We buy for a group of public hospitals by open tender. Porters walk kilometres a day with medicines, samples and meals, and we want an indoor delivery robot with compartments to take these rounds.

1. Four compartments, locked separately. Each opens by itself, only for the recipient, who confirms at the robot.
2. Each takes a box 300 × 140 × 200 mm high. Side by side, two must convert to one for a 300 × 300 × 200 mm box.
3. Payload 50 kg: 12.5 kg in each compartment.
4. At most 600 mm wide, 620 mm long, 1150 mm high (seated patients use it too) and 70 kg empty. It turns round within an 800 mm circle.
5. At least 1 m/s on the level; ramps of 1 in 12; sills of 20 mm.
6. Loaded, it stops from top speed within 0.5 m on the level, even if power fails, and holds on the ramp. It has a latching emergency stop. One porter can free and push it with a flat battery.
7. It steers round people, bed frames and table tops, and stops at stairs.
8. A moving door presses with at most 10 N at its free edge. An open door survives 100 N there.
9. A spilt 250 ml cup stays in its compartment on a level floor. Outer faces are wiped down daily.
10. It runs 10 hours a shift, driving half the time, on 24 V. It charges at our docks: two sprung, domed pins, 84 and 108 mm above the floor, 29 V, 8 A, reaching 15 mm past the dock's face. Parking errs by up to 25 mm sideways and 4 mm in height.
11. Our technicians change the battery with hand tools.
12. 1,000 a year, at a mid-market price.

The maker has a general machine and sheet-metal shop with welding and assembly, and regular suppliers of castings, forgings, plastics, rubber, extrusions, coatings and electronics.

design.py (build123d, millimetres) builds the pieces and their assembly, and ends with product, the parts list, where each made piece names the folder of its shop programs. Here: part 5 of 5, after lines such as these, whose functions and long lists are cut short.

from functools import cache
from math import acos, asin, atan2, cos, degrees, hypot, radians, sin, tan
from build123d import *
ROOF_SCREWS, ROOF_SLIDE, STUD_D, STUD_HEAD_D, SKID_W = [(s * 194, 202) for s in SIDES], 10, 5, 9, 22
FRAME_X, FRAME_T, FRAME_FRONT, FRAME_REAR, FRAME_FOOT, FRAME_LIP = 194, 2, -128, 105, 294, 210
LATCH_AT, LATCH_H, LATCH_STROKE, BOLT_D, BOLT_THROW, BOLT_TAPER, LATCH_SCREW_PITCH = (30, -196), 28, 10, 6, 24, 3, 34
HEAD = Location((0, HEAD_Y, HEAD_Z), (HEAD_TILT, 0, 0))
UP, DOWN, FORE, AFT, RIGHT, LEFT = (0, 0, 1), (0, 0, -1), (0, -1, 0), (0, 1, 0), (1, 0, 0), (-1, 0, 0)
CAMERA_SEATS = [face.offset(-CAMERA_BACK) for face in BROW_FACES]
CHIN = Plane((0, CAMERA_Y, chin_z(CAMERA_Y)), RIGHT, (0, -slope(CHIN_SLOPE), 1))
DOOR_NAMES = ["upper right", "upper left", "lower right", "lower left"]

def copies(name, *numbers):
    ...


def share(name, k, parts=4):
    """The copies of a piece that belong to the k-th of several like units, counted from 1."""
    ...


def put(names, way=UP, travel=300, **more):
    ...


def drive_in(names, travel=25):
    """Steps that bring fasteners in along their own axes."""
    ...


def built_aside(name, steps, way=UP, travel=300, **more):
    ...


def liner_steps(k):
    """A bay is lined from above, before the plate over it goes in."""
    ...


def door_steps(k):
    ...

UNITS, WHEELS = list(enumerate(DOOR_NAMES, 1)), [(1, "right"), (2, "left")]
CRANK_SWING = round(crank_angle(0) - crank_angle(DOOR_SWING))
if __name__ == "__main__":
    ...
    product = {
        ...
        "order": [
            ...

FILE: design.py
            *built_aside("contacts", [put("Contact block"), put("Contact bar", AFT), *drive_in("Terminal sleeve"), *drive_in("Terminal screw", 40)], AFT),
            *drive_in("Block screw", 40),
            put("Service hatch", AFT), *drive_in("Hatch screw"),
            *[put([f"Hub motor {part}-{k}" for part in ("stator", "wheel", "brake")] + copies("Brake lever", k), DOWN) for k, _ in WHEELS],
            put("Axle cap", DOWN), *drive_in("Cap screw", 80), put("Trunk plug", UP, 30), put("Ethernet plug", LEFT, 30),

            *built_aside("cabinet deck", [
                put("Cabinet deck"), *drive_in(copies("Cabinet nut") + share("Latch nut", 2, 2)), put("Fascia", FORE), *drive_in(share("Trim screw", 1, 2)),
                put("Ultrasonic sensor", FORE),
                *[put([f"Latch solenoid-{k}", f"Latch bolt-{k}"], DOWN) for k in (3, 4)], *drive_in("Lower latch screw"),
                put("Right frame", RIGHT), put("Left frame", LEFT), *built_aside("rear frame", [put("Rear frame"), *drive_in("Cover nut")], AFT),
                *drive_in(share("Frame screw", 1, 2)),
                *drive_in(copies("Pillar grommet") + copies("Frame tie") + copies("Release pull")), put("Cabinet tray", DOWN), *drive_in("Tray screw", 80)]),
            *drive_in("Deck screw"), *drive_in("Bolt wiper"), *liner_steps(1), *drive_in(copies("Bolt collar") + copies("Liner plug")),
            *built_aside("shelf", [put("Shelf"), *drive_in("Shelf nut"),
                                   put(["Divider rail-2", "Rim seal-1", *copies("Door stop"), *share("Bay light", 1, 2)], DOWN)], FORE, 500),
            *drive_in(share("Frame screw", 2, 2)), *liner_steps(2),
            *built_aside("ceiling", [
                put("Ceiling"), *drive_in(copies("Ceiling nut") + share("Latch nut", 1, 2)), put("Light grommet"), put("Top post"),
                *drive_in(share("Top screw", 1, 2)), put(["Divider rail-4", "Rim seal-2", *share("Bay light", 2, 2)], DOWN)]),
            *drive_in("Ceiling screw"), put("Lintel", FORE), *drive_in(share("Trim screw", 2, 2)),
            *[put([f"Latch solenoid-{k}", f"Latch bolt-{k}"]) for k in (1, 2)], *drive_in("Upper latch screw"),
            *[step for k in (1, 2) for step in built_aside(f"divider {k}", [put([f"Divider-{k}"]), put([f"Divider edge-{k}"], FORE)], FORE, 500)],
            *[step for k, _ in UNITS for step in door_steps(k)], *drive_in("Unit screw", 12),
            put(["Right side panel-1", "Left side panel-1"], UP, 600), *drive_in("Side panel screw"),
            *[step for k, row in ((1, "upper"), (2, "lower")) for step in built_aside(f"{row} camera", [
                put(f"{row.title()} camera bracket"), put(copies("Depth camera", k + 1), CAMERA_SEATS[k - 1].z_dir), *drive_in(share("Camera screw", k, 2))], AFT)],
            *drive_in("Camera foot screw"),
            *built_aside("rear cover", [put("Rear cover"), *drive_in(copies("Sensor window", 2, 3))], AFT), *drive_in("Cover screw"),
            *[step for (k, side), way, back in zip(WHEELS, (RIGHT, LEFT), (LEFT, RIGHT)) for step in built_aside(f"{side} pillar", [
                put(f"{side.title()} pillar"), put([f"Upper {side} window-1", f"Lower {side} window-1"], back), *drive_in(share("Pillar insert", k, 2))], way)],
            *drive_in("Pillar screw"),
            *built_aside("top plate", [put("Top plate"), *drive_in("Speaker nut"), put(copies("Standoff")[8:], DOWN), put("Top grommet"),
                                       put("Tail light", DOWN), put("Tail diffuser", DOWN)]),
            *drive_in(share("Top screw", 2, 2)),
            put(["Door board-1", "Display computer-1", *copies("Speaker")]), *drive_in(copies("Board screw")[8:] + copies("Speaker screw")),
            {"group": "roof", "steps": [
                put("Roof"), *drive_in("Roof insert"), *drive_in("Roof stud"), put(["Right light stripe-1", "Left light stripe-1", "Antenna-1"]),
                *drive_in(["Panel nut-5", *copies("Stripe lamp")]),
                *built_aside("pod", [put("Sensor pod"), put(["Sensor window-1"], FORE), put(["Depth camera-1"], AFT)], FORE), *drive_in("Pod screw"),
                *built_aside("head", [
                    put("Screen bezel"), put("Touchscreen", HEAD.z_axis.direction),
                    *[put(name, (HEAD * CHIN.location).z_axis.direction) for name in ("Camera ring", "Camera")],
                    *built_aside("head bracket", [put("Head bracket"), *drive_in("Head nut")], -HEAD.z_axis.direction),
                    *drive_in(copies("Head screw", 1, 2)), put("Head back", -HEAD.z_axis.direction), *drive_in(copies("Head screw", 3, 4, 5, 6), 60)]),
                *drive_in("Head foot screw")]},
            {"put": ["@roof"], "path": [[0, ROOF_SLIDE, 0], [0, 0, 300]]}, *drive_in("Roof screw"),
            {"group": "lidar", "steps": [put("Lidar sled"), put("Lidar"), *drive_in("Lidar screw", 40)]},
            {"put": ["@lidar"], "path": [[0, 0, FRAME_T], [0, 150, 0]]}, put("Lidar cover", AFT), *drive_in("Sled screw", 60),
            *built_aside("battery", [put("Battery tray"), put("Battery"), put("Battery pad"),
                                     *built_aside("strap", [put("Battery strap"), *drive_in("Strap nut")]),
                                     *drive_in("Strap screw"), put("Battery plug", AFT, 30)], DOWN),
            *drive_in("Battery screw"),
        ],
        "show": [
            {"move": {"roll": 500}, "seconds": 1.5},
            {"move": {f"{door} bolt": LATCH_STROKE for door in DOOR_NAMES}, "seconds": 0.2},
            {"move": {f"{door} crank": CRANK_SWING for door in DOOR_NAMES}, "seconds": 1.6},
            {"light": True, "seconds": 0.6},
            {"move": {f"{door} crank": 0 for door in DOOR_NAMES}, "seconds": 1.6},
            {"move": {f"{door} bolt": 0 for door in DOOR_NAMES}, "seconds": 0.2},
            {"move": {"roll": 0}, "seconds": 1.3},
        ],
        "spec": {"grams": 55000, "size": [None, None, 1021], "volts": 24, "run_hours": 10},
    }
